We make welding equipment for small metalworking firms and sell it through dealers, who also install and repair it. Their customers want a robot arm that welds short runs beside a worker, so we need a six-axis collaborative welding arm on its own pedestal.

1. Payload 5 kg, torch included. Reach 850 mm from the base axis to the tool face. Repeatability 0.1 mm.
2. Every joint turns a full turn either way from its middle, at up to 180°/s.
3. We plan 1,500 a year. Factory cost for arm and pedestal, without torch and control box: €7,500 at most.
4. One person must be able to lift the arm: under 25 kg.
5. The pedestal stands within a 700 mm circle and holds the arm's foot 450 to 600 mm above the floor. Customers may drill the floor for M12 anchors.
6. The foot must fit the stands dealers already have: four M8 screws and two 8 mm dowels, all on a 132 mm circle.
7. Tool face to ISO 9409-1-50-4-M6, with an eight-pin M8 socket giving 24 V, 0.6 A.
8. It runs from our control box: 48 V, 7 A, and a two-wire RS-485 bus. Usual consumption about 200 W.
9. It carries our gas-cooled 350 A machine torch, which has a 38 mm barrel. In a crash the torch must give way and signal the arm to stop. Welding current must not get into the arm.
10. If power fails, the arm holds 5 kg in any pose. A person must be able to free a joint by hand.
11. IP54, 0 to 50 °C, with weld spatter about. Designed for ISO 10218-1.
12. A dealer's technician must be able to exchange any one joint at the customer's with hand tools.

We have CNC turning and milling, an assembly hall and electrical test. Our suppliers cover sheet metal, plastics and rubber, castings, forgings, extrusions, circuit boards, springs, heat treatment and coating.

---

**The stretched arm sets the torques**

The worst case is the arm held out level with 5 kg at the tool face. I split the reach into 425 mm of upper arm and 392.25 mm of forearm. The wrist then adds up to √(94.65² + 82.3²) = 125 mm, so the load hangs 943 mm from the shoulder: 5 × 9.81 × 0.943 = 46 N m. My mass estimate for the links adds about 54 N m. The shoulder must therefore hold about 100 N m without end.

The elbow sees 49 N × 0.518 m = 25 N m of payload and about 15 of links, so 40 N m. Wrist 1 sees 49 × 0.125 = 6.1 N m plus about 1.3. Wrist 2 sees about 4, and wrist 3 only what sits off its axis. The base lifts nothing, so its torque goes into swinging the load, but its bearing takes the full overturning moment.

These fall into two groups. Six tailored joints would be lightest, but at €7,500 I can't pay for six sets of dies, gears and boards. One size throughout would put heavy joints at the wrist, where they load the shoulder. I take one joint design in two sizes, three of each. That is 4,500 of each size a year. The elbow is stronger than it needs to be, and I accept that.

**What goes in a joint**

Motors in the base with belts would lighten the arm, but a full turn either way at every joint becomes awkward, and a dealer couldn't exchange one joint alone. So each joint holds its own motor, gear, brake and electronics.

Repeatability settles the gear. One arcminute of backlash is 0.28 mm at 950 mm, which rules out an ordinary planetary gearbox. A strain wave unit has practically none, gives 101:1 in one stage, is hollow, and brings its own crossed roller bearing. I use size 25 in the large joint and size 14 in the small.

- Large: 108 N m lasting and 150 peak, against 100 needed at the shoulder. The 2.4 N m motor could give 2.4 × 101 = 242 N m before losses, so the gear is the limit.
- Small: 11 N m lasting and 28 peak, against 7.4 at wrist 1. The 0.42 N m motor gives 42 N m before losses.

180°/s is 30 rpm, so the motors turn at 3,030 rpm. An optical disc of 1,000 lines on the large motor shaft gives 4 × 1,000 × 101 = 404,000 counts a turn, or 0.015 mm at full reach. A magnetic encoder reads the output itself, so the controller has a second opinion on each angle.

The housings are die-cast A380, with walls under the lid from about 2.5 mm in the large size and 2.2 in the small. Milling 9,000 a year from solid would break the cost aim. Casting asks for draft, 1.5 mm corners and 0.5 mm of stock on the faces. Gear, seal plate and stator then get their seats machined in one line. The output flanges are 7075, because their slots leave little metal under the screw heads.

**Holding without power**

A spring-applied disc brake on every joint would draw several watts each, out of a budget of 200 W. Instead, a three-armed wheel of hardened strip sits on the motor shaft between friction washers, and a spring lifts a pin between its arms. A small solenoid holds the pin down: 0.11² × 48 Ω = 0.6 W. To free the joint by hand, one pulls a rubber plug out of the lid and presses the plunger with a finger. The bare plunger would end 10 mm below the lid's top, and in the large lid a screw's notch leaves no room for a hole that a finger fits. So a plastic stem carries the plunger up to the rim of an 8 mm hole.

The large wheel slips at 2 × 0.37 × 180 N × 15 mm = 2.0 N m, which is 202 N m at the output, twice the shoulder's load. The small one slips at 0.35 N m, or 35 N m at the output. Slipping spares the gear when the pin catches a moving joint. The price is free play: the shaft can turn 120° before an arm meets the pin, so a joint sinks by up to 1.2°.

**Wires through a full turn**

Slip rings in six joints cost money and add contacts that wear. Two full turns end to end can be taken by twist instead. The 48 V pair and the bus run on each joint's axis through a tube fixed to the output flange, gripped at one end and turned at the other. The free length is 138 mm in a large joint and 103 mm in a small one, so at the end of travel the twist is 2.6 and 3.5 degrees per millimetre. Fine-stranded PTFE wire, thinner in forearm and wrist and fused ahead of both, has to bear that. Welding current, wire and gas stay in a hose pack outside the arm.

**Seams a dealer can open**

Bolting from inside would mean stripping a joint to remove it. At every output flange I preset ten hexagon screws in the piece that it couples to. Their heads pass keyholes in the flange, a 9° twist brings an alignment pin to its stop, and a thin spanner tightens the screws through the seam, which is 4 mm wide on the large joints and 2.8 on the small. A radial M3 screw stops the flange twisting back. A slit PTFE ring under a rubber band covers the seam. A gasket squeezed from 1 to 0.8 mm seals the coupling, and 3 mm foam squeezed to 2 seals the lid.

**Links, pedestal and torch**

Straight links are sawn aluminium tube with turned flanges, bonded and pinned. That needs no dies, and the pins hold the flanges in line. The upper tube is 86 × 3: when a brake slips at 200 N m it sees 200,000 / 15,700 = 13 MPa. The forearm is 75 × 2 and then sees about 21 MPa. Stiffness, not strength, sets both. The elbow bend is hollow and curved, which steel slides can't core, so it is A356 gravity-cast on a sand core. It sets the forearm 121 mm beside the upper arm, so the tubes pass with 41 mm between them.

The pedestal is a 60 mm slotted profile on a 600 mm steel disc. A welded post would need machining after welding; the profile only needs sawing and tapping.

At the tool face comes a 14 mm phenolic disc, whose fasteners never bridge it, then a bought collision mount that yields at 8 N m and opens a switch, then a stem and a clamp for the torch. Gears, motors, bearings, seals, encoders, solenoids and connectors are bought too.

**Building it**

Each joint is built and its brake slip measured on the bench, with a shim chosen to bring it within 10%. The wires are threaded while the joint is still alone. The arm is then coupled from the base outward, plugged together under the lids and closed. For a repair, the technician opens the lids on either side, unplugs the pairs and undoes the seams. The tool's plugs lie inside the tool flange, so there the seam comes first.

**Against the brief**

- Payload: not shown yet. By my mass estimate the shoulder uses 100 of 108 N m, too close for a guess, so the links must be weighed and the sum redone before release. The pull of the hose pack comes on top and is to be tested. Wrist 1 limits a full 5 kg to a centre of gravity about 90 mm from the tool face, where the shoulder sees 104. The bearings' tilting ratings are to be confirmed with the gear supplier.
- Reach: met, 918 mm against 850, with the tool pointing straight down.
- Repeatability: to be tested. The column leans about 1 mrad under the stretched arm, 1 mm at the tool. This repeats, but changes with load.
- Travel and speed: each joint gives ±360° and 180°/s, but the shoulder can't lift the stretched arm that fast. This would take 100 × 3.14 = 314 W at the output and, with a quarter lost in gear and motor, 314 / 0.75 = 419 W from the box, which gives 336 W. Folded, the links meet at about ±165° of elbow, the elbow strikes the column if the upper arm points straight down, and the hose pack outside the arm limits what can be used with the torch on. So shoulder and elbow miss the full turn once built in. To free both, the forearm would have to pass outside the upper arm, which tilts the shoulder's bearing harder, so I ask the buyer whether these limits will do. Wire life under twist is to be tested.
- Cost: not costed; quotes and assembly times must be added up against the €7,500 before release. The two joint sizes, cast housings, sawn tubes and absence of slip rings serve it.
- Mass: met by estimate, 18.4 kg against 25.
- Pedestal: met, 600 mm across against 700, with the foot at 545 mm, between 450 and 600. It must be anchored, for which the disc has six holes for M12. The whole weighs about 49.4 kg with a full payload, and 49.4 × 9.81 × 0.3 = 145 N m would tip it, less than a joint's peak. Whether the column's slot nuts hold when a brake slips is to be tested. With the nuts alone, only friction would keep the column from pulling out and toppling, so four countersunk M10 screws also hold its end from under the disc. When the shoulder's brake slips, the two on the pulled side take about 202,000 / (2 × 51) = 2,000 N each.
- Foot, tool face, socket and supply interfaces: met. The foot has four holes for M8 and two for 8 mm dowels on a 132 mm circle, and the tool face four M6 threads on 50 mm, with the standard's 63 mm boss, 31.5 mm recess and 6 mm pin hole. The eight-pin M8 socket gets 24 V, 0.6 A from the tool board, and the arm's cable brings in 48 V, 7 A and the RS-485 pair.
- Consumption: to be tested. One large joint at lasting torque and full speed gives 108 × 3.14 = 339 W and takes 339 / 0.75 = 452 W, more than the box's 336 W, so the controller must be set to slow the joints before the arm draws more than 7 A.
- Torch: the clamp is bored 38 mm for its barrel. The collision mount yields and signals; the stop is to be tested. So is the insulation: the disc parts the holder from the arm, but the switch's lead crosses it.
- Power failure: hand release is met. Under a closed lid someone trapped would wait for a driver, so each lid has a plug over the plunger that a hand can pull out. With the arm stretched, the shoulder's wheel leans on the pin with 100 / (101 × 0.042) = 24 N. The pin rubs on the wheel and at both ends of its bore, with 3.2 times that force in all, so at a friction of 0.15 the finger needs 3.2 × 0.15 × 24 = 12 N. A freed joint sinks, so the arm must be held meanwhile. Holding is missed: at rest the brakes bear at least 0.9 × 202 / 104 = 1.7 times the load, but the wheel isn't safe in a catch. The 1.2° lets the tool drop 20 mm from the shoulder alone, and more while the wheel slips, so the wire can touch the work. More arms would shorten the drop but leave the pin less time to rise between them, so whether the drop will do is a question for the buyer. A catch at full speed stresses the wheel's arms close to yield, by estimate; this must be tested. If they break the arm falls, so they need a new shape with a clear margin, for which the stress from the wheel's own blow has to be worked out; thicker strip alone only makes the blow heavier.
- IP54, temperature and ISO 10218-1: to be tested. The last also needs a risk assessment and proof that the safety functions are reliable enough. The seam between the tool flange and the ring screwed behind it has no gasket, so it is filled with sealant when the two are screwed together. Spatter will mark the PC-ABS lids, so throwaway covers of flame-retardant cloth must come with the arm, each with a hole round the release plug; they aren't in the model yet.
- Joint exchange: possible with hand tools; the time is to be tested. At the base, the cable's contacts must first be pushed out of their plugs.

**What can still fall**

The model that follows doesn't have the stronger brake wheel yet. The arm can't be released until it does.

design.py (build123d, millimetres) builds the pieces and their assembly, and ends with product, the parts list, where each made piece names the folder of its shop programs. Its other words: bodies: what moves as one, the first standing still; joins: how the copies of a body hold; joints: a tree, each at 0 in the pose drawn; stops: copies that meet at the end of a range; couples: gears, screws, belts and cables; followers: pushed along until they touch; springs: their two ends; cables: drawn only; order: each copy with the way it comes from, and how far; show: about six seconds of the product at work; yearly: how many are made in a year; spec: the ratings, loads, sizes and flows of such a product; drives: what moves each axis; tools: tool points with their payload; harnesses: wires and cables with their ends, holds and runs, cut to length; tolerances: datums, sizes and fits that matter, by piece. Part 1 of 3:

FILE: design.py
"""Six-axis collaborative arm, 5 kg and 850 mm, on a pedestal, with a MIG torch."""
from functools import cache
from math import cos, pi, radians, sin, sqrt, tan

from build123d import *


def polar(r, angle):
    return r * cos(radians(angle)), r * sin(radians(angle))


def bolt_circle(pcd, count, start=0):
    return [polar(pcd / 2, start + k * 360 / count) for k in range(count)]


# ---------------------------------------------------------------- axes and pose
SHOULDER_HEIGHT, UPPER_ARM, FOREARM, WRIST_OFFSET, TOOL_OFFSET = 89.2, 425, 392.25, 109.15, 82.3
POSE = {"base": 120, "shoulder": -26, "elbow": -72, "wrist 1": -8, "wrist 2": -90, "wrist 3": 60}  # all 0: straight up
RATIO, TRAVEL, SPEED, PAYLOAD = 101, 360, 180, 5

# ---------------------------------------------------------------- fits and screws
EDGE, SLIP, BOND, STOCK, DRAFT = 0.4, 0.04, 0.05, 0.5, 1  # lead-in, pilot play, glue gap, casting stock, core draft
SPIGOT_PLAY, TIGHT, PRESS, CORNER = 0.04, 0.01, 0.03, 1.5  # least coupling play (H8/f7), bearing press (k6), tube press, cast corner radius
SNUG, GROOVE_PLAY, STACK_BAND = 0.01, 0.1, 0.05  # mean play of a centring pilot; DIN 471 groove over its ring; plus or minus on a joint's lengths
RIM_SHEET, RIM_GAP, FACE_BAND = 1, 0.8, 0.02  # a coupling's gasket, free and squeezed; plus or minus on the faces that squeeze it
RING_SLIT, RING_STRETCH = 1, 1.5  # gap in a sliding ring; a flat ring's bore under its seat
PITCH = {2: 0.4, 3: 0.5, 4: 0.7, 6: 1, 8: 1.25, 10: 1.5}
CLEAR = {2: 2.4, 3: 3.4, 4: 4.5, 6: 6.6, 8: 9, 10: 11}
HEAD = {2: 3.8, 3: 5.5, 4: 7, 6: 10, 8: 13, 10: 16}
KEY = {2: 1.5, 3: 2.5, 4: 3, 6: 5, 8: 6, 10: 8}
SINK = {2: 4.2, 3: 6, 4: 8, 6: 11, 8: 14, 10: 17.5}

# ---------------------------------------------------------------- joint modules
# A module's axis is z, with the lid up and the output down; its side port looks along +x from the origin.
RIM_SLOPE, GASKET, LID_WALL, LID_LEAN, BEAD_OUT, BEAD_H, NOTCH_R = 20, 1, 2, 3.5, 1.3, 4.5, 3.4
PAD_W, PAD_TOP, GASKET_SHEET, GASKET_SEAT, NOTCH_ROUND, BEAD_ROUND = 22, 43, 3, 2, 1.2, 0.8
PORT_ANGLES = (30, 60, 90, 120, 150, 210, 240, 270, 300, 330)
PIN_ANGLE, TWIST, DOWEL, DOWEL_LEN, DOWEL_IN, PIN_SLOT = 180, 9, 3, 6, 3.5, 3  # one twist for both sizes
SPIGOT_H, SEAM_STEP, GREASE_IN, GREASE_SPOT, SPOT_D, GREASE_THREAD, GREASE_D, SEAL_WASHER = 5.5, 0.7, 3, 0.5, 6.5, 5.5, 2, 0.5
BOARD_POST, BOARD_T, COVER_POST, COVER_T, LID_POST, PLATE_HOLE = 12, 1.6, 18, 1.5, 6, 4.3
POST_STUD, POST_THREAD = {BOARD_POST: (4, 9), COVER_POST: (3, 6), LID_POST: (3, 6)}, {BOARD_POST: 6.5, COVER_POST: 6.5, LID_POST: 4.6}
PIN_D, PIN_LEN, PIN_HEAD, PIN_HEAD_H, PIN_STROKE, PIN_PLAY = 4.5, 19, 12, 3, 2.3, 0.08
PIN_BORE, PIN_RIM, PIN_COLLAR, PIN_OVERTRAVEL = 2.8, 1.8, 7, 0.6
SPRING_D, SPRING_WIRE, SPRING_COILS, SPRING_LEN, SPRING_FREE = 4, 0.25, 15, 7, 13.5
STAR_ARMS, STAR_TIP, STAR_TO_PIN, STAR_TO_POST = 3, 2.5, 0.6, 4.5  # the tips pass 1 mm inside a post's corners
SHIM_T, PRESSURE_T, LINING_T, SEAL_PLATE_T, FLAT_ANGLE = 0.5, 0.8, 1, 4, 260
WAVE_TURNS, WAVE_HALVES, WAVE_H = 3, 7, 2  # the brake's wave washer: turns, half waves in a turn, fitted height
SPACER_T, RETAINER_T, BEARING_LIP, BEARING_BOSS = 1.5, 0.8, 1.2, 5.5  # round the shaft's locating bearing
SOLENOID, SOLENOID_SCREWS, SOLENOID_PINS, PLUNGER_TAIL = (11, 12, 17), ((0, 4), (0, -4)), ((-3.2, 1.27), (-3.2, -1.27)), 3
PLUNGER_D, PLUNGER_TOP, PUSH_ROD = 4, 10.5, 1.5
RELEASE_TOP, RELEASE_HOLE, RELEASE_BOSS = 34.5, 8, 12  # hand release: its rim over the drive board, and its hole and boss in the lid
RELEASE_STEM, RELEASE_GAP = 3, 0.5  # the stem on the plunger's tail, and its gap over the solenoid
HEAD_L, HEAD_W, HEAD_H, READER_H, BRACKET_T, DISC_T, DISC_LAP = 11.5, 27, 8, 3, 6, 0.3, 4
LINE_PITCH = 0.163  # of the optical head, and so of both sizes of disc
HUB_H, HUB_SEAT, HUB_WEB, HUB_BOND, HUB_SCREW_Z, TUBE_ENDS = 9, 4.5, 1, 0.03, -6.6, (8, 11)
MAGNET_H, MAGNET_LIP, MAGNET_GAP, MAGNET_SCREW_Z = 5, 0.6, 0.8, 2
BAY_NEAR, BUSH_NECK, BUSH_GRIP = 2, 6.5, 1.2  # the cover plate's bay, from the head's nose; a wire bush over the plate, and the end of it that grips
FLEX_T, MOTOR_SLOTS, MOTOR_POLES, AIR_GAP = 2.4, 18, 20, 0.6
POCKET_R, POCKET_W, POCKET_ARC, POCKET_DEPTH = 29, 30, 284, 5  # lightens a large output flange
CLIP_T, CLIP_REACH, CLIP_SEAT, CLIP_SINK, CLIP_THREAD, WINDOW_DRAFT = 0.8, 5.6, 5, 3, 6, 2
MOTOR_PINS = {"MOTOR_W": "yellow", "MOTOR_V": "green", "MOTOR_U": "blue"}
OPTICAL_PINS = {"+3V3": "red", "GND": "black", "ENC_A": "white", "ENC_B": "grey", "ENC_I": "violet"}
MAGNETIC_PINS = {"+3V3": "red", "GND": "black", "SSI_CLK": "white", "SSI_DATA": "grey"}
HEAD_SCREWS, BRACKET_SCREWS = ((8, 10.2), (8, -10.2)), ((8, 4), (8, -4))


class Module:
    """The sizes of one of the two joint modules."""

    def __init__(self, **sizes):
        self.__dict__.update(sizes)


LARGE = Module(
    name="Large", d=116, out=70.5, port=65.3, rim=37.2, top=68,  # barrel; from the centre to the output face, port face, rim and top of the lid
    wall=2.6, rib=2.4, rib_angles=(68, 83, 97, 112, 189, 248, 263, 277, 292), blend=(20, 1.5), lid_r=8, window=(24, 26),  # casting and lid
    m=4, flange_t=5.3, gap=4, neck=3.2, port_pcd=100, spigot=111, keyhole=9, coupling_len=18, washer_t=0.8,  # coupling and seam
    post_r=48, post_angles=(45, 135, 225, 315), board_d=106, disc_d=56, head_angle=180, brake_r=46, brake_angle=153,  # under the lid
    bush_d=10, bundle=3, clip_bore=2.8, mouth=2.5, way=12, power_sockets=("VH", 35.5, 45.2, 11.2), encoder_sockets=((20, 20), (11, 21)),  # wires and plugs
    gear=25, gear_d=110, gear_pcd=102, gear_screws=12, ring_len=24, race=92, spline_d=85, spline_pcd=77, teeth_d=63.5,  # gear unit
    seat=-31.2, floor=6, gear_screw_len=30, flange_screw_len=10, hub=66, hub_h=5, cord=1.5, tube=(18, 15),  # its seat and flange
    bearing=("6805", 25, 37, 7), shaft_bore=20, shaft_seat=28, seal=(45, 52, 4), collar=(44, 5), flat=11.5,  # input shaft
    encoder_hub=36, tube_bearing=("6703", 17, 23, 4), magnet_d=24,  # encoders
    cam_t=11, cam_m=3, cam_pcd=37, cam_screw_len=12, stator=85, stack=23, gap_d=63, coil=5.5,  # wave generator and motor
    deck=18, plate_t=3.5, clip=(23.9, 1.2), star_t=1.5, star_root=8, shim_d=35,  # bearing plate and brake
    preload=(0.4, 1.7, 3.8, 65), brake_wave=(0.45, WAVE_H, 5.3, 180),  # wave washers: sheet, fitted and free height, newtons
    preload_wall=3.4,  # radial width of the front bearing's wave spring
    push_at=(0, -2.6), spacer_d=28.5,  # the solenoid's rod, beside the brake pin's bore; the rear bearing's spacer
    motor_nm=2.4, brake_nm=2, rated=108, peak=150)  # N m: the motor without end, the brake's slip, the gear's limit for mean torque, the joint's peak
SMALL = Module(
    name="Small", d=75, out=48.65, port=46, rim=24, top=56,
    wall=2.2, rib=2, rib_angles=(90, 135, 270), blend=(13, 2.4), lid_r=9, window=(15, 22),
    m=3, flange_t=3.7, gap=2.8, neck=2.5, port_pcd=61, spigot=70, keyhole=7, coupling_len=14, washer_t=0.5,
    post_r=29, post_angles=(54, 180, 306), board_d=66, disc_d=33, head_angle=117, brake_r=28.2, brake_angle=221,
    bush_d=7, bundle=2.2, clip_bore=2.2, mouth=0.8, way=9, power_sockets=("XH", 20.2, 27.4, 9.8), encoder_sockets=((7, 19), (7, -19)),
    gear=14, gear_d=70, gear_pcd=64, gear_screws=8, ring_len=15.5, race=57, spline_d=50, spline_pcd=44, teeth_d=35.5,
    seat=-22, floor=5, gear_screw_len=20, flange_screw_len=8, hub=37, hub_h=4, cord=1, tube=(11, 8),
    bearing=("6802", 15, 24, 5), shaft_bore=12, shaft_seat=17, seal=(28, 35, 4), collar=(27, 4), flat=6.9,
    encoder_hub=24, tube_bearing=("6700", 10, 15, 4), magnet_d=14,
    cam_t=6.3, cam_m=2, cam_pcd=23, cam_screw_len=8, stator=50, stack=14, gap_d=35, coil=4,
    deck=7.5, plate_t=2.5, clip=(14.3, 1), star_t=1, star_root=5.5, shim_d=22,
    preload=(0.3, 1.3, 2.7, 35), brake_wave=(0.25, WAVE_H, 4, 50), preload_wall=1.8,
    push_at=(-1.6, 2.1), spacer_d=17.8,
    motor_nm=0.42, brake_nm=0.35, rated=11, peak=28)

for j in (LARGE, SMALL):  # heights along the axis, from the output up
    j.r = j.d / 2
    j.back = -j.out + j.flange_t
    j.end = j.back + j.gap
    j.neck_d, j.seam_d, j.gasket, j.rim_gasket = j.d - 3, j.d - 1.3, (j.r, j.r - 3), (j.r - 0.2, j.spigot / 2)
    j.shaft, j.bearing_d, j.bearing_w = j.bearing[1:]
    j.front_bearing = j.back + j.hub_h - j.bearing_w
    j.preload_z = j.front_bearing - j.preload[1]
    j.cam = j.back + j.hub_h + 0.8
    j.seal_top, j.seal_plate = j.seat + SEAL_PLATE_T, j.stator + 2
    j.cord_z = (j.back + 1.2 + 0.7 * j.cord, j.seat + SEAL_PLATE_T / 2)
    j.stack_z = j.seal_top + 1 + j.coil
    j.throat = j.stator - 3
    j.plate_top = j.deck + j.plate_t
    j.star_z, j.star_r = j.plate_top + PIN_HEAD_H + STAR_TO_PIN, j.post_r - STAR_TO_POST
    j.lining_z = (j.star_z - LINING_T, j.star_z + j.star_t)
    j.pressure_z = (j.lining_z[0] - PRESSURE_T, j.lining_z[1] + LINING_T)
    j.wave_z = j.pressure_z[1] + PRESSURE_T
    j.shim_z = j.wave_z + WAVE_H
    j.clip_z = (j.pressure_z[0] - j.clip[1], j.shim_z + SHIM_T)
    j.grooves = [(z, z + j.clip[1] + GROOVE_PLAY) for z in (j.clip_z[0], j.clip_z[1] - GROOVE_PLAY)]  # the rings bear on the outer flanks
    j.spacer_z = j.clip_z[0] - SPACER_T
    j.rear_bearing = j.spacer_z - j.bearing_w
    j.retainer, j.retainer_screws = (j.bearing_d + 2 * BEARING_BOSS, j.bearing_d - 2), bolt_circle(j.bearing_d + BEARING_BOSS, 3, 60)
    j.board_z = j.plate_top + BOARD_POST
    j.board_top = j.board_z + BOARD_T
    j.disc_z = j.board_top + BRACKET_T + HEAD_H / 2
    j.reader_z = j.board_top + BRACKET_T + HEAD_H
    j.shaft_end = j.disc_z - HUB_H + HUB_SEAT
    j.tube_seat, j.magnet_z = j.tube_bearing[1], j.shaft_end + HUB_WEB + j.tube_bearing[3] + MAGNET_GAP
    j.tube_z = (1 - j.out - SPIGOT_H, j.magnet_z + MAGNET_H - MAGNET_LIP)
    j.lines = 10 * round(pi * (j.disc_d - DISC_LAP) / LINE_PITCH / 10)
    j.cover_z = j.board_top + COVER_POST
    j.lid_seat = j.cover_z + COVER_T + LID_POST
    j.post_tap = POST_STUD[BOARD_POST][1] - j.plate_t + 1.1
    j.way_x = j.stator / 2 + 2.5
    j.port_thread = j.coupling_len - SPIGOT_H - j.flange_t - j.washer_t + 1.2
    j.flange_screws = bolt_circle(j.spline_pcd, j.gear_screws, 180 / j.gear_screws)
    j.flange_screw_seat, j.grease_r = j.back + 1.5 * j.m - j.flange_screw_len, j.hub / 2 - 4
    j.gear_start = 0 if j is LARGE else 180 / j.gear_screws
    j.hub_pcd = (j.shaft + j.encoder_hub) / 2
    j.port_face = Plane((j.port, 0, 0), x_dir=(0, 0, 1), z_dir=(1, 0, 0))
    j.rim_face = Plane(Pos(0, 0, j.rim) * Rot(0, -RIM_SLOPE, 0))
    j.brake_at = Rot(0, 0, j.brake_angle) * Pos(j.brake_r, 0, 0)
    j.solenoid_at = j.brake_at * Pos(j.push_at)
    j.release_z = j.board_top + RELEASE_TOP
    j.head_at = Rot(0, 0, j.head_angle) * Pos(j.disc_d / 2 - DISC_LAP, 0, 0)

# ---------------------------------------------------------------- links
BASE_D, BASE_PCD, BASE_HOLE, BASE_SEAT, BASE_RIM, BASE_CONE, BASE_LAND, BASE_FLOOR = 149, 132, 8.5, 10, 12, 16, 66, 2
BASE_ROOM, LEDGE_D, LEDGE_H, LEDGE_THREAD, GRIP_X, GRIP_SCREW_Y, GRIP_T = 92, 74, 8, 4.8, 41, -8.5, 0.5
BASE_H, BASE_PIN, BASE_PIN_DEPTH, BOOT_D, BOOT_Z, CABLE_D = SHOULDER_HEIGHT - LARGE.out, 8, 8, 8.5, 6.3, 6.5
UPPER_D, UPPER_WALL, UPPER_FLANGE_T, UPPER_CONE, SLEEVE = 86, 3, 5, 9, 25
UPPER_LEN = UPPER_ARM - 2 * (LARGE.port + UPPER_CONE)
ELBOW_RISE = LARGE.port + SMALL.out + SMALL.port - WRIST_OFFSET
ELBOW_RUN, ELBOW_STOCK, ELBOW_WALL, ELBOW_FULL = 68, 1.5, 4, 0.05
ELBOW_SCREW = 16  # the forearm's root is the hardest loaded small coupling: its screws go 2 d into the casting
ELBOW_THREADS = (LARGE.port_thread, SMALL.port_thread + ELBOW_SCREW - SMALL.coupling_len)
FORE_D, FORE_WALL, FORE_GAP, FORE_BAND, FORE_NECK, TUBE_PINS = 75, 2, 3.8, 2.5, 52, (8, 15)
FORE_START = SMALL.flange_t + FORE_GAP + FORE_BAND
FORE_LEN = FOREARM - ELBOW_RUN - SMALL.port - 2 * FORE_START
TOOL_RING_T, TOOL_LEN, TOOL_FLOOR, SOCKET_Z, TOOL_BOARD_D, TOOL_SPACER = 8, TOOL_OFFSET - SMALL.out, -22, -17, 54, 3
TOOL_BOARD_SCREWS, TOOL_FEED, FEED_PEGS = ((0, 22), (0, -22)), (-18, -4.3), ((2.54, 1.25), (2.54, -1.25))
ISO_PCD, ISO_BOSS, ISO_RECESS, ISO_PIN, ISO_DEPTH, ISO_THREAD, ISO_SINK = 50, 63, 31.5, 6, 6.5, 7.5, 7  # ISO 9409-1-50-4-M6
TOOL_PINS = {"AI0": "white", "AI1": "brown", "DI1": "green", "DI0": "yellow", "+24V": "grey", "DO1": "pink", "DO0": "blue", "GND": "red"}
SOCKET_FLAT, TOOL_PLUG, PLUG_PANEL, PLUG_HEAD, TOOL_SEAM = SMALL.r - 0.6, 10, 3, 1.2, 0.1
TOOL_BOARD_TOP, CLIP_SPACER = TOOL_FLOOR + TOOL_SPACER + BOARD_T, 5
TOOL_SCREW_SINK, TOOL_SEAT, TOOL_ROOM, RING_PIN_LEN, RING_PIN_HOLE = SPIGOT_H + 3.2, -11, 56, 12, 4.5
BASE_SCREWS, BASE_PINS, BASE_PIN_LEN, BASE_PIN_IN = bolt_circle(BASE_PCD, 4, 45), bolt_circle(BASE_PCD, 2, 90), 16, 9
ISO_SCREWS, TOOL_SCREWS = bolt_circle(ISO_PCD, 4, 45), bolt_circle(SMALL.port_pcd + 1, 4, 45)
GRIP = Pos(GRIP_X, 0, LEDGE_H)

# ---------------------------------------------------------------- pedestal and torch
# The user anchors the disc by its six holes before the arm moves: a brake slips at 200 N m, and a loose disc tips at 145
DISC_D, DISC_THICK, ANCHOR_D, ANCHORS, PEDESTAL_TURN = 600, 10, 14, bolt_circle(470, 6, 38), -18
COLUMN, COLUMN_LEN, COLUMN_SLOT, COLUMN_LIP, TOP_PLATE_D, TOP_PLATE_T = 60, 520, 10, 6, 149, 15
COLUMN_SCREWS, GUSSET, GUSSET_T, GUSSET_HOLE = bolt_circle(60, 4, 45), (45, 43, 52), 6, 31
GUSSET_SCREWS = bolt_circle(COLUMN + 2 * GUSSET_HOLE, 4)
FOOT_SCREW, FOOT_HEAD, FOOT_SINK = 25, (20, 1.2, 6.2), 0.5  # countersunk M10: length; head's diameter, rim and height; depth in the disc
INSULATOR_T, SENSOR_D, SENSOR_LEN, SENSOR_SCREWS = 14, 80, 58, bolt_circle(66, 4)
STEM_D, STEM_LEN, STEM_FLANGE, STEM_FLANGE_T, STEM_FLAT, STEM_SCREWS = 32, 76, 54, 6, 46, bolt_circle(43, 4, 45)
ARM_LEN, ARM_W, ARM_H, ARM_DROOP, ARM_Z, ARM_TAIL, ARM_SCREWS = 140, 16, 38, 6, -54, 16, (-10, 10)
CLAMP_D, CLAMP_LUG, CLAMP_SLIT, TORCH_D, NECK_D, NECK_BEND, NECK_R, NECK_DROP, NOZZLE_LEN = 50, 40, 2, 38, 18, 36, 80, 125, 105
COLUMN_THREAD, TOP_PLATE_SINK, INSULATOR_SINK, SENSOR_FOOT, WASHER = 20, 10.5, 9.6, 8, (12, 6.4, 1.6)
PILOT_D, PILOT_H, HOLDER_PIN, HOLDER_PIN_IN, SENSOR_PIN, STEM_PIN, ARM_PINS = 20, 3, 4, 5, (-25, 0), (21.5, 0), (-10, 10)
INSERT_D, INSERT_LEN, SENSOR_BALL, SENSOR_PIVOT, SENSOR_TILT, SENSOR_THREAD, PLUG_ELBOW = 6, 8, 30, -30, 8, 7, (18, 14.5)
SENSOR_CASE, SWITCH_BOX, SWITCH_AT, DISH_X, DISH_D, DISH_DEPTH, COLLAR_T = 46, (16, 24, 32), (-42, 0, -24), -45, 30, 3, 4
TORCH_PIN_X, TORCH_PIN_LEN, TORCH_PIN_IN, STEM_SLOT_X, STEM_SLOT_W = 22, 8, 4.5, STEM_PIN[0] - 0.5, HOLDER_PIN + SLIP
HOLDER_TURN = -90  # from the tool's socket to the tail of the clamp arm
INSULATOR_PIN = polar(SENSOR_PIN[0], HOLDER_TURN)
CLAMP_SCREW_X, TORCH_TOP, TORCH_NUT, STICK_OUT, HOSE_D = -ARM_LEN - CLAMP_LUG + 5, 50, 95, 12, 32

UP, DOWN = (Align.CENTER, Align.CENTER, Align.MIN), (Align.CENTER, Align.CENTER, Align.MAX)


# ---------------------------------------------------------------- sketches and features that recur
def port_screws(j, turn=0):
    return [polar(j.port_pcd / 2, a + turn) for a in PORT_ANGLES]


def port_pin(j):
    return polar(j.port_pcd / 2, PIN_ANGLE)


def posts(j):
    return [polar(j.post_r, a) for a in j.post_angles]


def half_section(*corners):
    """Sketch to revolve about z, through corners (diameter, z) or (diameter, z, chamfer)."""
    spots, points = [Vector(c[0] / 2, c[1]) for c in corners], []
    for k, (corner, p) in enumerate(zip(corners, spots)):
        beside = (spots[k - 1], spots[(k + 1) % len(spots)])
        points += [p + (q - p).normalized() * corner[2] for q in beside] if len(corner) > 2 else [p]
    with BuildSketch(Plane.XZ) as sketch:
        with BuildLine():
            Polyline(*points, close=True)
        make_face()
    return sketch.sketch


def drill(points, d, top, depth, face=Plane.XY):
    """Holes in the piece being built, from height top over a face down into it."""
    with Locations(face.offset(top)), Locations(*points):
        Cylinder(d / 2, depth, align=DOWN, mode=Mode.SUBTRACT)


def tap(points, m, top, depth, face=Plane.XY):
    """Blind threads, with the core hole below them."""
    drill(points, m, top, depth, face)
    drill(points, m - PITCH[m], top, depth + 1.5 * PITCH[m], face)


def port_holes(j, face, thread):
    """The tapped side of a coupling: the recess for the spigot, and in its floor ten screws and the alignment pin."""
    drill([(0, 0)], j.spigot, 0, SPIGOT_H, face)
    tap(port_screws(j), j.m, -SPIGOT_H, thread, face)
    drill([port_pin(j)], DOWEL, -SPIGOT_H, DOWEL_IN, face)


def grease_spot(j):
    """Under the head of the grease screw, from a coupling's face."""
    return Pos(j.r - GREASE_SPOT, 0, -GREASE_IN) * Rot(0, 90, 0)


def grease_hole(j, face, over=6):
    """The grease screw passes the wall of the recess on its way into the spigot."""
    spot = Plane(face.location * grease_spot(j))
    drill([(0, 0)], SPOT_D, over, over, spot)
    drill([(0, 0)], CLEAR[3], 0, 3, spot)


def twist_slots(j, z, angles, width):
    with BuildSketch(Plane.XY.offset(z)) as sketch:
        for angle in angles:
            with BuildLine(mode=Mode.PRIVATE):
                arc = CenterArc((0, 0), j.port_pcd / 2, angle, TWIST)
            SlotArc(arc, width)
    return sketch.sketch


def keyholes(j, face):
    """The slotted side of a coupling: the heads pass the wide ends, and a twist brings the pin to its stop."""
    end, through = face - SPIGOT_H, SPIGOT_H + j.flange_t
    extrude(twist_slots(j, end, PORT_ANGLES, CLEAR[j.m]), through, mode=Mode.SUBTRACT)
    extrude(twist_slots(j, end, [PIN_ANGLE], DOWEL + 0.2), PIN_SLOT, mode=Mode.SUBTRACT)
    drill(port_screws(j, TWIST), j.keyhole, face + j.flange_t, through)


def spigot_thread(j, face):
    tap([(0, face - GREASE_IN)], 3, j.spigot / 2, GREASE_THREAD, Plane.YZ)


def cord_groove(d, bore, z, cord):
    """Corners of the groove for an O-ring, about height z, in a diameter that goes into a bore."""
    root, low, high = bore - 1.6 * cord, z - 0.7 * cord, z + 0.7 * cord
    return (d, low), (root, low), (root, high), (d, high)


def make_ring(outside, bore, height):
    with BuildPart() as ring:
        Cylinder(outside / 2, height, align=UP)
        Hole(bore / 2)
    return ring.part


# ---------------------------------------------------------------- housing: die-cast, then machined
def port_body(j):
    """The side port, which flares from a round face into the barrel."""
    r, x0, sunk = j.r - 0.3, j.port + STOCK, j.r - 0.15

    def flare(t, inside=False):
        points = []
        for k in range(40):
            y, z = polar(r, 4.5 + 9 * k)
            run_out = z + z / r * (j.blend[0] * (y / r) ** 2 + j.blend[1] * (z / r) ** 2)
            x = (1 - t) ** 2 * x0 + (1 - (1 - t) ** 2) * sqrt(sunk**2 - y**2)
            points.append((-5, 0.8 * y, run_out) if inside else (x, y, z + t * t * (run_out - z)))
        return Wire([Edge.make_spline(points, periodic=True, parameters=list(range(41)))])

    rings, root = [flare(k / 10) for k in range(11)], flare(1, inside=True)
    skin = [*Shell.make_loft(rings).faces(), *Shell.make_loft([rings[-1], root], ruled=True).faces()]
    return Solid(Shell([Face(rings[0]), *skin, Face(root)])).fix()


@cache
def housing_skin(j):
    with BuildPart() as skin:
        with Locations((0, 0, j.end - STOCK)):
            Cylinder(j.r, j.top - j.end, rotation=(0, 0, 180), align=UP)
        add(port_body(j))
        split(bisect_by=j.rim_face.offset(STOCK), keep=Keep.BOTTOM)
    return skin.part


@cache
def gear_core(j):
    """The cast rooms for gear and motor."""
    lean, mouth, seat, ledge = 2 * tan(radians(0.6)), j.end - STOCK, j.seat - STOCK, j.stack_z + j.stack - STOCK
    gear, motor, throat = j.gear_d - 0.6, j.stator - 0.6, j.throat - 0.6
    with BuildPart() as core:
        revolve(half_section((0, mouth), (gear, mouth), (gear - lean * (seat - mouth), seat, 0.6), (motor, seat), (motor - lean * (ledge - seat), ledge),
                             (throat, ledge), (throat - 0.4, j.deck + STOCK), (0, j.deck + STOCK)), Axis.Z)
    return core.part


@cache
def lid_core(j):
    """The room under the lid, and the ribbed pockets round the motor."""
    floor, deck, mouth = j.seat + j.floor, j.deck + STOCK, j.d - 2 * j.wall + 0.6
    bore = mouth - 2 * tan(radians(DRAFT)) * (j.top - deck)
    with BuildSketch() as pockets:
        Circle(bore / 2 - 0.15 - CORNER)
        Circle(j.stator / 2 + 2 + CORNER, mode=Mode.SUBTRACT)
        for angles, width in ((j.post_angles, 6.4), ([j.brake_angle], PIN_D + 2.5), (j.rib_angles, j.rib)):
            with Locations(*[Rot(0, 0, a) for a in angles]):
                Rectangle(j.r, width + 2 * CORNER, align=(Align.MIN, Align.CENTER), mode=Mode.SUBTRACT)
    with BuildPart() as core:
        revolve(half_section((0, deck), (bore, deck), (mouth, j.top), (0, j.top)), Axis.Z)
        for pocket in pockets.faces():
            extrude(Pos(0, 0, deck) * Face(pocket.outer_wire().offset_2d(CORNER)), deck - floor, dir=(0, 0, -1), taper=DRAFT)
        fillet(core.edges().group_by(Axis.Z)[0], 0.6)
        with BuildSketch(Plane.XY.offset(deck)), Locations((j.stator / 2, 0)):  # way out for the motor's leads
            Rectangle(10, j.way)
        extrude(amount=j.stack_z + j.stack + 1.1 - deck, taper=3)
    return core.part


def cable_window(j, more):
    """The keyhole in the middle of the port, which leads the wires up under the lid."""
    half, top = j.window[0] / 2 + more, j.window[1] / 2 + more
    with BuildSketch() as sketch:
        Circle(half)
        Polygon((0, 1.5 - half), (j.r, -top), (j.r, top), (0, half - 1.5), align=None)
    return sketch.sketch


def clip_screw(j):
    """In the port's floor beside the window, level with the board."""
    z = j.board_z - 1
    return z, j.window[0] / 2 + 1 + z * (j.window[1] - j.window[0] + 3) / j.d


def clip_seat(j):
    return j.port_face.location * Pos(*clip_screw(j), -SPIGOT_H - CLIP_SINK)


@cache
def port_core(j):
    """The pockets between the port's ribs and bosses, the cable window, and the recess over them."""
    mouth, inner = j.port_face.offset(STOCK), j.spigot / 2 - 0.8
    with BuildSketch() as pockets:
        Circle(inner - CORNER)
        add(cable_window(j, j.rib + CORNER), mode=Mode.SUBTRACT)
        with Locations(*[Rot(0, 0, a) for a in (*PORT_ANGLES, PIN_ANGLE)]):
            Rectangle(j.r, j.rib + 2 * CORNER, align=(Align.MIN, Align.CENTER), mode=Mode.SUBTRACT)
            with Locations((j.port_pcd / 2, 0)):
                Circle(j.m / 2 + 1.7 + CORNER, mode=Mode.SUBTRACT)
        with Locations(clip_screw(j)):  # boss for the wire clip
            Circle(CLIP_SEAT / 2 + 1 + CORNER, mode=Mode.SUBTRACT)
    with BuildPart() as core:
        for pocket in pockets.faces().filter_by(lambda f: f.area > 15):
            extrude(mouth * Face(pocket.outer_wire().offset_2d(CORNER)), j.port - 0.3 * j.r, dir=(-1, 0, 0), taper=DRAFT)
        Cylinder(j.r - 0.4, 2 * j.d, mode=Mode.SUBTRACT)
        with BuildSketch(mouth) as window:
            add(cable_window(j, 0))
            Circle(inner - 0.5, mode=Mode.INTERSECT)
            fillet(window.vertices().group_by(Axis.Y)[0] + window.vertices().group_by(Axis.Y)[-1], 2)
        extrude(amount=j.stator / 2 + 4 - j.port, taper=WINDOW_DRAFT)
        with BuildSketch(mouth):
            Circle(j.spigot / 2 - 0.35)
        extrude(amount=-SPIGOT_H, taper=DRAFT)
    return core.part


@cache
def housing_casting(j):
    with BuildPart() as casting:
        add(housing_skin(j))
        for core in (gear_core, lid_core, port_core):
            add(core(j), mode=Mode.SUBTRACT)
    return casting.part


def make_housing(j):
    ledge, seal_d, motor_d = j.stack_z + j.stack, j.seal_plate, j.stator + BOND
    with BuildPart() as housing:
        add(housing_casting(j))
        split(bisect_by=j.rim_face, keep=Keep.BOTTOM)
        split(bisect_by=j.port_face, keep=Keep.BOTTOM)
        # neck for the seam rings, and the seats of gear, seal plate, stator and bearing plate in one line
        revolve(half_section((0, j.end - 1), (j.d + 30, j.end - 1), (j.d + 30, j.end + j.neck), (j.neck_d, j.end + j.neck), (j.neck_d, j.end),
                             (j.gear_d, j.end, 0.3), (j.gear_d, j.seat), (seal_d, j.seat, 0.6), (seal_d, j.seal_top), (motor_d, j.seal_top, 0.3),
                             (motor_d, ledge), (j.throat, ledge), (j.throat, j.deck), (2 * j.post_r + 9, j.deck), (2 * j.post_r + 9, j.deck + 1),
                             (0, j.deck + 1)), Axis.Z, mode=Mode.SUBTRACT)
        tap(bolt_circle(j.gear_pcd, j.gear_screws, j.gear_start), j.m, -j.seat, j.floor + 1.5, Plane.XY.rotated((180, 0, 0)))
        tap(posts(j), 4, j.deck, j.post_tap)
        drill([polar(j.brake_r, j.brake_angle)], PIN_D, j.plate_top, PIN_LEN + SPRING_LEN)
        with BuildSketch(Plane(clip_seat(j))), Locations((0, -CLIP_REACH / 2)):  # the wire clip lies under the spigot
            SlotCenterToCenter(CLIP_REACH, CLIP_SEAT, rotation=90)
        extrude(amount=CLIP_SINK + STOCK, mode=Mode.SUBTRACT)
        drill([(0, 0)], 2, 0, CLIP_THREAD, Plane(clip_seat(j)))
        port_holes(j, j.port_face, j.port_thread)
        grease_hole(j, j.port_face)
    return housing.part


# ---------------------------------------------------------------- lid, moulded, and its gasket, die-cut
@cache
def lid_dome(j, wall):
    """The lid's outside, or with a wall its inside; it runs on below the rim."""
    lean, low, high = tan(radians(LID_LEAN)), -5, j.top - wall
    shift = lean * j.r * tan(radians(RIM_SLOPE))
    with BuildPart() as dome:
        with Locations((shift, 0, low)):
            Cone(*[j.r + 0.3 - wall - lean * (z - j.rim) for z in (low, high)], high - low, rotation=(0, 0, 90), align=UP)
        fillet(dome.edges().sort_by(Axis.Z)[-1], j.lid_r - wall)
        if j is SMALL:  # raised pad on the tall side
            with BuildSketch(Plane.XY.offset(low)):
                Circle(j.r + 0.9 - wall)
                with Locations((-j.r, 0)):
                    Rectangle(20, PAD_W + 2 - 2 * wall, mode=Mode.INTERSECT)
            extrude(amount=PAD_TOP - wall - low, taper=1.8)
        with BuildSketch(Plane.XY.offset(j.lid_seat + LID_WALL - wall)):  # notches for the screws
            with Locations(*[Rot(0, 0, a) * Pos(j.post_r + 8, 0) for a in j.post_angles]):
                SlotCenterToCenter(16, 2 * (NOTCH_R + wall))
        extrude(amount=10, taper=-5, mode=Mode.SUBTRACT)
        if not wall:
            fillet(dome.edges(Select.NEW), NOTCH_ROUND)
    return dome.part


@cache
def lid_skin(j):
    with BuildPart() as skin:
        Cone(j.r + BEAD_OUT + 0.5, j.r + BEAD_OUT - 0.5, j.top, rotation=(0, 0, 90), align=UP)
        split(bisect_by=j.rim_face.offset(GASKET + BEAD_H), keep=Keep.BOTTOM)
        fillet(skin.edges().sort_by(Axis.Z)[-1], BEAD_ROUND)
        add(lid_dome(j, 0))
        split(bisect_by=j.rim_face.offset(GASKET), keep=Keep.TOP)
    return skin.part


def gasket_rebate(j):
    with BuildPart() as rebate:
        Cone(j.r + 0.3, j.r - 0.1, j.top, rotation=(0, 0, 90), align=UP)
        split(bisect_by=j.rim_face.offset(GASKET_SEAT), keep=Keep.BOTTOM)
    return rebate.part


def make_lid(j):
    with BuildPart() as lid:
        add(lid_skin(j))
        with Locations(*[(*p, j.release_z) for p in spots(j.solenoid_at, [(0, 0)])]):  # boss for the release plug
            Cone(RELEASE_BOSS / 2 + 0.2, RELEASE_BOSS / 2, 10, align=DOWN)
        add(lid_dome(j, LID_WALL), mode=Mode.SUBTRACT)
        add(gasket_rebate(j), mode=Mode.SUBTRACT)
        drill(posts(j), CLEAR[3], j.lid_seat + LID_WALL, LID_WALL)
        drill(spots(j.solenoid_at, [(0, 0)]), RELEASE_HOLE, j.release_z, 10)
    return lid.part


def make_release_plug():
    """Hollow over the stem, which rises when the brake holds; its thick head keeps a knock from pressing the stem."""
    head, room, bore = RELEASE_BOSS + 3, PIN_STROKE + 1, RELEASE_STEM + 2
    with BuildPart() as plug:
        revolve(half_section((bore, -4), (RELEASE_HOLE, -4, 0.3), (RELEASE_HOLE, 0), (head, 0), (head, room + 2.5, 1), (0, room + 2.5), (0, room),
                             (bore, room)), Axis.Z)
    return plug.part


def make_release_stem():
    """Glued on the plunger's tail; while the brake is free, its top is level with the boss in the lid."""
    length, grip, bore = RELEASE_TOP - SOLENOID[2] - RELEASE_GAP, PLUNGER_TAIL - RELEASE_GAP, 2 + BOND
    with BuildPart() as stem:
        revolve(half_section((bore, 0), (RELEASE_STEM, 0), (RELEASE_STEM, length, EDGE), (0, length), (0, grip), (bore, grip)), Axis.Z)
    return stem.part


def make_lid_gasket(j):
    with BuildPart() as gasket:
        with BuildSketch():
            for r, mode in zip(j.gasket, (Mode.ADD, Mode.SUBTRACT)):
                Ellipse(r / cos(radians(RIM_SLOPE)), r, mode=mode)
        extrude(amount=GASKET_SHEET)  # the lid squeezes it by a third, to GASKET_SEAT
    return gasket.part


# ---------------------------------------------------------------- elbow counterpart: gravity die casting on a sand core
ELBOW_FACES = (Plane.XY.offset(ELBOW_RISE), Plane((ELBOW_RUN, 0, 0), x_dir=(0, 0, -1), z_dir=(1, 0, 0)))


@cache
def elbow_bend(wall):
    """The bend from the elbow joint's output to the forearm tube, lofted through a fan of ovals."""
    top, end, steps = ELBOW_RISE + ELBOW_STOCK, ELBOW_RUN + ELBOW_STOCK, 10
    with BuildPart() as bend:
        for k in range(steps + 1):
            c, s = polar(1, 90 * k / steps)
            full = 1 + ELBOW_FULL * (2 * c * s) ** 2
            throat = Vector(end - (end - LARGE.r) * c, 0, top - (top - SMALL.r) * s)
            heel = Vector(end - (end + LARGE.r) * c * full, 0, top - (top + SMALL.r) * s * full)
            half_y, half_across = SMALL.r + (LARGE.r - SMALL.r) * c * c - wall, (throat - heel).length / 2 - wall
            with BuildSketch(Plane((throat + heel) / 2, x_dir=(0, 1, 0), z_dir=(throat - heel).cross(Vector(0, 1, 0)))):
                with BuildLine():
                    for start in (20, 200):
                        oval = [polar(1, start + 15 * i) for i in range(13)]
                        ways = [Vector(-half_y * y, half_across * x) * radians(15) for x, y in (oval[0], oval[-1])]
                        add(Edge.make_spline([(half_y * x, half_across * y) for x, y in oval], ways, parameters=list(range(13)), scale=False))
                make_face()
        loft()
    return bend.part


@cache
def elbow_core():
    """The room inside, which leaves a rim for the threads at each end."""
    with BuildPart() as core:
        add(elbow_bend(ELBOW_WALL))
        for j, face, thread in zip((LARGE, SMALL), ELBOW_FACES, ELBOW_THREADS):
            rim = SPIGOT_H + thread + 5.5
            with Locations(face.offset(3)):
                Cylinder(j.r + 2, rim, align=DOWN, mode=Mode.SUBTRACT)
                Cylinder(j.port_pcd / 2 - j.m - 1, rim + 1, align=DOWN)
    return core.part


def make_elbow_counterpart():
    with BuildPart() as elbow:
        add(elbow_bend(0))
        add(elbow_core(), mode=Mode.SUBTRACT)
        for j, face, thread in zip((LARGE, SMALL), ELBOW_FACES, ELBOW_THREADS):
            split(bisect_by=face, keep=Keep.BOTTOM)
            port_holes(j, face, thread)
            grease_hole(j, face)
    return elbow.part


# ---------------------------------------------------------------- turned and cut pieces of a joint
BELOW = Plane.XY.rotated((180, 0, 0))


def flange_rim(j, face):
    """Corners of a keyhole flange: the spigot, which seats on its end, the bright band, and the step for the flat ring."""
    band, back = face + RIM_GAP, face + j.flange_t
    return ((j.spigot - SPIGOT_PLAY, face - SPIGOT_H, EDGE), (j.spigot - SPIGOT_PLAY, band), (j.d, band, 0.3), (j.d, back - SEAM_STEP),
            (j.seam_d, back - SEAM_STEP), (j.seam_d, back))


def output_flange_blank(j):  # hub
    """Its hub centres the front bearing, and so the wave generator, in the circular spline."""
    end, top, hub, seat = -j.out - SPIGOT_H, j.back + j.hub_h, j.hub - SNUG, j.bearing_d
    with BuildPart() as blank:
        revolve(half_section((j.tube[1], end, EDGE), *flange_rim(j, -j.out), (hub, j.back), *cord_groove(hub, j.hub, j.cord_z[0], j.cord), (hub, top, EDGE),
                             (seat, top, EDGE), (seat, j.preload_z), (j.tube_seat, j.preload_z, 0.3), (j.tube_seat, j.tube_z[0]),
                             (j.tube[1], j.tube_z[0])), Axis.Z)
    return blank.part


def flange_pocket():
    """Open round the face, but for a rib over the grease way."""
    with BuildSketch() as pocket:
        with BuildLine(mode=Mode.PRIVATE):
            arc = CenterArc((0, 0), POCKET_R, 180 - POCKET_ARC / 2, POCKET_ARC)
        SlotArc(arc, POCKET_W)
    return pocket.sketch


def make_output_flange(j):
    end, top, grease_z = -j.out - SPIGOT_H, j.back + j.hub_h, -j.out - GREASE_IN
    with BuildPart() as flange:
        add(output_flange_blank(j))
        keyholes(j, -j.out)
        drill(j.flange_screws, CLEAR[j.m], j.back, j.back - end)
        drill(j.flange_screws, SINK[j.m], j.flange_screw_seat, j.flange_screw_seat - end)
        if j is LARGE:
            extrude(Pos(0, 0, end) * flange_pocket(), POCKET_DEPTH, dir=(0, 0, 1), mode=Mode.SUBTRACT)
        # grease way: in from the screw, then up through the hub to the wave generator's bearing
        spigot_thread(j, -j.out)
        drill([(0, grease_z)], 3 - PITCH[3], j.spigot / 2, j.spigot / 2 - j.grease_r + 1, Plane.YZ)
        drill([(j.grease_r, 0)], GREASE_D, top, top - grease_z)
    return flange.part


def make_coupling_gasket(j):
    return make_ring(2 * j.rim_gasket[0], 2 * j.rim_gasket[1], RIM_SHEET)


def make_cable_tube(j):
    """Its foot is pressed into the output flange, and its head runs in the encoder hub's bearing."""
    (d, bore), length, foot, head = j.tube, j.tube_z[1] - j.tube_z[0], j.tube_seat + PRESS, j.tube_seat - TIGHT
    with BuildPart() as tube:
        revolve(half_section((bore, 0), (foot, 0, 0.3), (foot, TUBE_ENDS[0]), (d, TUBE_ENDS[0]), (d, length - TUBE_ENDS[1]), (head, length - TUBE_ENDS[1]),
                             (head, length, 0.3), (bore, length, 0.2)), Axis.Z)
    return tube.part


def make_input_shaft(j):
    """The seal's track is its largest diameter, so that the seal plate goes on and comes off over the collar."""
    front, collar, rotor, seat, tail = j.front_bearing + j.bearing_w, j.cam + j.cam_t, j.stack_z - 1, j.shaft + TIGHT, j.shaft - SLIP
    waist, track = j.shaft_seat + 2, j.seal[0]
    grooves = [c for (low, high), below in zip(j.grooves, (seat, tail)) for c in ((below, low), (j.clip[0], low), (j.clip[0], high), (tail, high))]  # DIN 471
    with BuildPart() as shaft:
        revolve(half_section((j.shaft_bore, j.front_bearing, 0.3), (seat, j.front_bearing, EDGE), (seat, front), (j.shaft_seat, front, 0.3),
                             (j.shaft_seat, collar, EDGE), (j.collar[0], collar, 0.3), (j.collar[0], collar + j.collar[1]), (waist, collar + j.collar[1]),
                             (waist, j.seat - 2), (j.collar[0], j.seat - 2), (track, j.seat - 0.6), (track, j.seal_top, 0.3), (waist, j.seal_top, 0.8),
                             (waist, rotor, 0.3), (j.shaft_seat, rotor), (j.shaft_seat, j.rear_bearing, 0.3), (seat, j.rear_bearing), *grooves,
                             (tail, j.shaft_end, EDGE), (j.shaft_bore, j.shaft_end, 0.3)), Axis.Z)
        drill(bolt_circle(j.cam_pcd, 4), j.cam_m, collar + j.collar[1], j.collar[1])
        with Locations((j.flat, 0, j.clip_z[0])):  # flat for the pressure plates and the encoder hub's set screw
            Box(j.shaft, j.shaft, j.shaft_end - j.clip_z[0], align=(Align.MIN, Align.CENTER, Align.MIN), mode=Mode.SUBTRACT)
    return shaft.part


def make_seal_plate(j):
    """Lies between its shoulder and the gear; the O-ring on its rim seals it and keeps it from turning."""
    (track, seat, width), rim, low = j.seal, j.seal_plate - SLIP, j.seat + 0.1
    lip = low + width + 0.8
    with BuildPart() as plate:
        revolve(half_section((seat, low, 0.3), (rim, low, 0.3), *cord_groove(rim, j.seal_plate, j.cord_z[1], j.cord), (rim, j.seal_top, 0.3),
                             (seat + 3, j.seal_top), (seat + 1.2, lip), (track + 2, lip), (track + 2, low + width), (seat, low + width)), Axis.Z)
    return plate.part


def make_bearing_plate(j):
    """The rear bearing lies between its lip and the retainer, and locates the input shaft both ways."""
    (hub, lip), low, rim, pilot = j.retainer, j.rear_bearing - BEARING_LIP, 2 * j.post_r + 8, j.throat - SNUG
    with BuildPart() as plate:
        revolve(half_section((lip, low), (hub, low, EDGE), (hub, j.deck - 1.5), (pilot, j.deck - 1.5, EDGE), (pilot, j.deck), (rim, j.deck, 0.3),
                             (rim, j.plate_top, 0.3), (hub + 0.6, j.plate_top), (hub + 0.6, j.spacer_z), (j.bearing_d, j.spacer_z, 0.3),
                             (j.bearing_d, j.rear_bearing), (lip, j.rear_bearing)), Axis.Z)
        drill(j.retainer_screws, 2, j.spacer_z, j.spacer_z - low)
        drill(posts(j), PLATE_HOLE, j.plate_top, j.plate_t)
        drill([polar(j.brake_r, j.brake_angle)], PIN_D + 1, j.plate_top, j.plate_t)
        with BuildSketch(Plane.XY.offset(j.deck)), Locations((j.way_x + j.way / 2 + 5, 0)):  # way for the wires
            SlotCenterToCenter(10, j.way)
        extrude(amount=j.plate_t, mode=Mode.SUBTRACT)
    return plate.part


def make_bearing_retainer(j):
    with BuildPart() as retainer:
        add(make_ring(*j.retainer, RETAINER_T))
        drill(j.retainer_screws, CLEAR[2], RETAINER_T, RETAINER_T)
    return retainer.part


def make_bearing_spacer(j):
    """Between the rear bearing's inner ring and the brake's lower circlip."""
    return make_ring(j.spacer_d, j.shaft + 0.2, SPACER_T)


def make_star_wheel(j):
    """From hardened and tempered strip. The wheel's own blow at full speed brings its arms close to yield, by estimate, so they still need a stronger shape."""
    hub, tip = j.shim_d / 2, j.star_r - STAR_TIP / 2
    with BuildPart() as wheel:
        with BuildSketch() as star:
            Circle(hub)
            with PolarLocations(0, STAR_ARMS):
                Polygon((hub - 3, -j.star_root / 2), (tip, -STAR_TIP / 2), (tip, STAR_TIP / 2), (hub - 3, j.star_root / 2), align=None)
            fillet(star.vertices().filter_by(lambda v: Vector(v).length < hub + 1), 4)
            with PolarLocations(tip, STAR_ARMS):
                Circle(STAR_TIP / 2)
            Circle(j.shaft / 2 + 0.1, mode=Mode.SUBTRACT)
        extrude(amount=j.star_t)
    return wheel.part


def make_pressure_plate(j):
    """Keyed by the shaft's flat, so that the brake slips on its friction washers only."""
    with BuildPart() as plate:
        add(make_ring(j.shim_d, j.shaft + 0.1, PRESSURE_T))
        with Locations((j.flat + 0.1, 0)):
            Box(2, j.shaft / 2, PRESSURE_T, align=(Align.MIN, Align.CENTER, Align.MIN))
    return plate.part


def make_brake_pin():
    """Its bore keeps it light, and lets the air in under it. Its collar stays clear of the bearing plate, so that the solenoid always seats."""
    shank, under = PIN_D - PIN_PLAY, PIN_HEAD_H - PIN_RIM
    with BuildPart() as pin:
        revolve(half_section((PIN_BORE, -PIN_LEN), (shank, -PIN_LEN, 0.2), (shank, PIN_OVERTRAVEL, EDGE), (PIN_COLLAR, PIN_OVERTRAVEL),
                             (PIN_COLLAR, under, EDGE), (PIN_HEAD, under), (PIN_HEAD, PIN_HEAD_H, 0.1), (PIN_BORE, PIN_HEAD_H)), Axis.Z)
    return pin.part


def make_brake_spring():
    """With 0.33 to 0.21 N it lifts pin, plunger and stem (4.5 g) 0.8 to 0.9 mm into the wheel, between two arms at full speed."""
    return make_ring(SPRING_D, SPRING_D - 2 * SPRING_WIRE, SPRING_LEN)


def make_encoder_hub(j):
    """Its web stops on the shaft's end, and carries the cable tube's bearing, which centres the disc."""
    seat, web, low = j.tube_bearing[2] + HUB_BOND, j.tube_bearing[2] - 2, HUB_SEAT - HUB_H
    with BuildPart() as hub:
        revolve(half_section((j.shaft, -HUB_H, 0.3), (j.encoder_hub, -HUB_H, 0.3), (j.encoder_hub, 0, 0.3), (seat, 0, 0.3), (seat, low + HUB_WEB),
                             (web, low + HUB_WEB), (web, low), (j.shaft, low)), Axis.Z)
        drill(bolt_circle(j.hub_pcd, 4, 45), 2, 0, HUB_H)
        drill([(0, HUB_SCREW_Z)], 3, j.encoder_hub / 2, 8, Plane.YZ)
    return hub.part


def make_encoder_bracket():
    with BuildPart() as bracket:
        with BuildSketch(), Locations((HEAD_SCREWS[0][0] - 0.5, 0)):
            RectangleRounded(8, HEAD_W, 2)
        extrude(amount=BRACKET_T)
        drill(HEAD_SCREWS, 3, BRACKET_T, BRACKET_T)
        drill(BRACKET_SCREWS, 2, BRACKET_T, BRACKET_T)
    return bracket.part


def spots(place, points):
    return [tuple((place * Pos(*p)).position)[:2] for p in points]


def make_drive_board(j):
    with BuildPart() as board:
        with BuildSketch():
            Circle(j.board_d / 2)
            Circle(j.shaft / 2 + 1.5, mode=Mode.SUBTRACT)
            with Locations((j.board_d / 2, 0)):  # way for the wires
                Circle(j.way / 2, mode=Mode.SUBTRACT)
        extrude(amount=BOARD_T)
        drill(posts(j), 3.2, BOARD_T, BOARD_T)
        drill(spots(j.solenoid_at, SOLENOID_SCREWS) + spots(j.head_at, BRACKET_SCREWS), 2.2, BOARD_T, BOARD_T)
        drill(spots(j.solenoid_at, SOLENOID_PINS), 0.9, BOARD_T, BOARD_T)
        drill(spots(j.solenoid_at, [(0, 0)]), 2.8, BOARD_T, BOARD_T)
    return board.part

def make_cover_plate(j):
    with BuildPart() as cover:
        with BuildSketch():
            if j is LARGE:
                side = 2 * posts(j)[0][0] + 7
                RectangleRounded(side, side, 3.5)
                with Locations((side / 2 + 28, 0)):  # bay for the plugs
                    Circle(40, mode=Mode.SUBTRACT)
                with Locations(*[Rot(0, 0, a) * Pos(j.post_r - 8, 0) for a in j.post_angles[1:3]]):  # two U-shaped slits
                    add(tongue_slit(), mode=Mode.SUBTRACT)
            else:
                Circle(j.post_r + 3.4)
                with Locations((j.post_r + 2, 0)):  # bay for the plugs
                    RectangleRounded(32, 35, 7, mode=Mode.SUBTRACT)
                with Locations(j.solenoid_at * Pos(3.5, 0)):
                    RectangleRounded(14, 14, 3, mode=Mode.SUBTRACT)
            with Locations(j.head_at):  # bay for the encoder heads, with slanted sides
                near, half = BAY_NEAR, HEAD_W / 2
                Polygon((near, 4 - half), (near + 10, -5 - half), (near + 20, -5 - half), (near + 20, half + 5), (near + 10, half + 5), (near, half - 4),
                        align=None, mode=Mode.SUBTRACT)
            Circle(j.bush_d / 2, mode=Mode.SUBTRACT)
            with Locations((-j.bush_d, 0)):  # the bush is slid in from this wider hole
                Circle(0.7 * j.bush_d, mode=Mode.SUBTRACT)
        extrude(amount=COVER_T)
        drill(posts(j), CLEAR[3], COVER_T, COVER_T)
    return cover.part


def tongue_slit():
    with BuildSketch() as slit:
        with Locations((-5, 0)):
            SlotCenterToCenter(10, 6.4)
            SlotCenterToCenter(10, 3.4, mode=Mode.SUBTRACT)
        with Locations((-12, 0)):
            Rectangle(10, 10, mode=Mode.SUBTRACT)
    return slit.sketch


def make_sliding_ring(j):
    """The flat ring draws its slit shut on the housing's neck; without that it springs open, and is pushed back for the spanner."""
    with BuildPart() as ring:
        add(make_ring(j.seam_d, j.neck_d + 0.3 * RING_SLIT, j.gap + j.neck - 0.5))
        Box(j.d, RING_SLIT, j.d, align=(Align.MIN, Align.CENTER, Align.CENTER), mode=Mode.SUBTRACT)
    return ring.part


def make_flat_ring(j):
    """It holds by its own stretch: the bore is the moulded one."""
    with BuildPart() as ring:
        bore, width = j.seam_d - RING_STRETCH, SEAM_STEP + j.gap + j.neck - 0.4
        revolve(half_section((bore, 0), (j.d + 0.8, 0, 0.3), (j.d + 0.8, width, 0.3), (bore, width)), Axis.Z)
    return ring.part


# ---------------------------------------------------------------- base, tubes and tool flange
def make_base_plate():
    with BuildPart() as base:
        revolve(half_section((0, 0), (BASE_D, 0, 0.5), (BASE_D, BASE_RIM, 0.5), (LARGE.d + 1, BASE_CONE), (LARGE.d, BASE_CONE), (LARGE.d, BASE_H, 0.3),
                             (LARGE.spigot, BASE_H, EDGE), (LARGE.spigot, BASE_H - SPIGOT_H), (BASE_ROOM, BASE_H - SPIGOT_H), (BASE_ROOM, LEDGE_H),
                             (LEDGE_D, LEDGE_H, EDGE), (LEDGE_D, BASE_FLOOR), (0, BASE_FLOOR)), Axis.Z)
        extrude(base_notches(), BASE_CONE, mode=Mode.SUBTRACT)
        drill(BASE_SCREWS, BASE_HOLE, BASE_SEAT, BASE_SEAT)
        drill(BASE_PINS, BASE_PIN, 0, BASE_PIN_DEPTH, BELOW)
        port_holes(LARGE, Plane.XY.offset(BASE_H), LARGE.port_thread)
        grease_hole(LARGE, Plane.XY.offset(BASE_H), BASE_D / 2 - LARGE.r)
        drill([(0, BOOT_Z)], BOOT_D, BASE_D / 2, (BASE_D - LEDGE_D) / 2 + 1, Plane.YZ)
        tap(spots(GRIP, [(0, GRIP_SCREW_Y)]), 3, LEDGE_H, LEDGE_THREAD)
    return base.part


def base_notches():
    """The seats of the four screws, sunk in the sloping foot."""
    with BuildSketch(Plane.XY.offset(BASE_SEAT)) as notches:
        Circle(BASE_D / 2 + 12)
        Circle(LARGE.r + 1, mode=Mode.SUBTRACT)
        for angle in (0, 90):
            Rectangle(2 * BASE_D, BASE_LAND, rotation=angle, mode=Mode.SUBTRACT)
        fillet(notches.vertices(), 6.5)
    return notches.sketch


def make_upper_tube():
    """Its pins, drilled in one jig, keep the shoulder's and the elbow's axes parallel."""
    with BuildPart() as tube:
        add(make_ring(UPPER_D, UPPER_D - 2 * UPPER_WALL, UPPER_LEN))
        drill([(0, z) for z in TUBE_PINS], DOWEL, UPPER_D / 2, 5, Plane.XZ)
        drill([(0, UPPER_LEN - z) for z in TUBE_PINS], DOWEL, 5 - UPPER_D / 2, 5, Plane.XZ)
    return tube.part


def make_upper_tube_flange():
    j, sleeve, top = LARGE, UPPER_D - 2 * UPPER_WALL - 0.25, UPPER_CONE + SLEEVE
    with BuildPart() as flange:
        revolve(half_section((sleeve - 7, 0, 1), (UPPER_D + 4, 0), (UPPER_D + 4, -SPIGOT_H, EDGE), *flange_rim(j, 0)[:3], (j.d, UPPER_FLANGE_T),
                             (UPPER_D + 3, UPPER_CONE - 1.5), (UPPER_D, UPPER_CONE), (sleeve, UPPER_CONE), (sleeve, top, 1), (sleeve - 7, top, 1)), Axis.Z)
        drill(port_screws(j), CLEAR[j.m], UPPER_CONE, UPPER_CONE + SPIGOT_H)
        drill(port_screws(j), SINK[j.m], UPPER_CONE, UPPER_CONE - UPPER_FLANGE_T)
        drill([port_pin(j)], DOWEL + 0.2, SPIGOT_H, PIN_SLOT, BELOW)
        spigot_thread(j, 0)
        drill([(0, UPPER_CONE + pin) for pin in TUBE_PINS], DOWEL, 8 - UPPER_D / 2, 8, Plane.XZ)
    return flange.part


def make_forearm_tube():
    with BuildPart() as tube:
        Cylinder(FORE_D / 2, FORE_LEN, align=UP)
        Hole(FORE_D / 2 - FORE_WALL)
        drill([(0, z) for pin in TUBE_PINS for z in (pin, FORE_LEN - pin)], DOWEL, FORE_D / 2, 5, Plane.YZ)
    return tube.part


def make_forearm_flange():
    j, sleeve, top = SMALL, FORE_D - 2 * FORE_WALL - 0.25, FORE_START + SLEEVE - 5
    wall, band = j.flange_t + FORE_GAP, j.flange_t + j.gap + j.neck
    with BuildPart() as flange:
        revolve(half_section((FORE_NECK - 10, -SPIGOT_H, 1), *flange_rim(j, 0), (FORE_NECK, j.flange_t), (FORE_NECK, wall), (j.seam_d, wall),
                             (j.seam_d, band), (FORE_D, band), (FORE_D, FORE_START), (sleeve, FORE_START), (sleeve, top, 0.8), (sleeve - 7, top, 0.8),
                             (sleeve - 7, FORE_START + 2), (FORE_NECK - 10, FORE_START + 2, 1)), Axis.Z)
        keyholes(j, 0)
        spigot_thread(j, 0)
        drill([(0, FORE_START + pin) for pin in TUBE_PINS], DOWEL, FORE_D / 2, 8, Plane.YZ)
    return flange.part


def make_tool_ring():
    j, bore, shoulder = SMALL, TOOL_ROOM - 4, TOOL_SEAM - TOOL_RING_T
    with BuildPart() as ring:
        revolve(half_section((bore, TOOL_SEAT, EDGE), (j.spigot - SNUG, TOOL_SEAT, EDGE), (j.spigot - SNUG, shoulder), (j.d, shoulder, 0.3), (j.d, 0, 0.3),
                             (j.spigot, 0, 0.3), (j.spigot, -SPIGOT_H), (bore, -SPIGOT_H, EDGE)), Axis.Z)
        drill(port_screws(j), j.m, 0, -TOOL_SEAT)
        drill([port_pin(j)], DOWEL, 0, -TOOL_SEAT)
        drill(TOOL_SCREWS, CLEAR[3], 0, -TOOL_SEAT)
        drill(TOOL_SCREWS, SINK[3], 0, TOOL_SCREW_SINK)
        grease_hole(j, Plane.XY)
    return ring.part
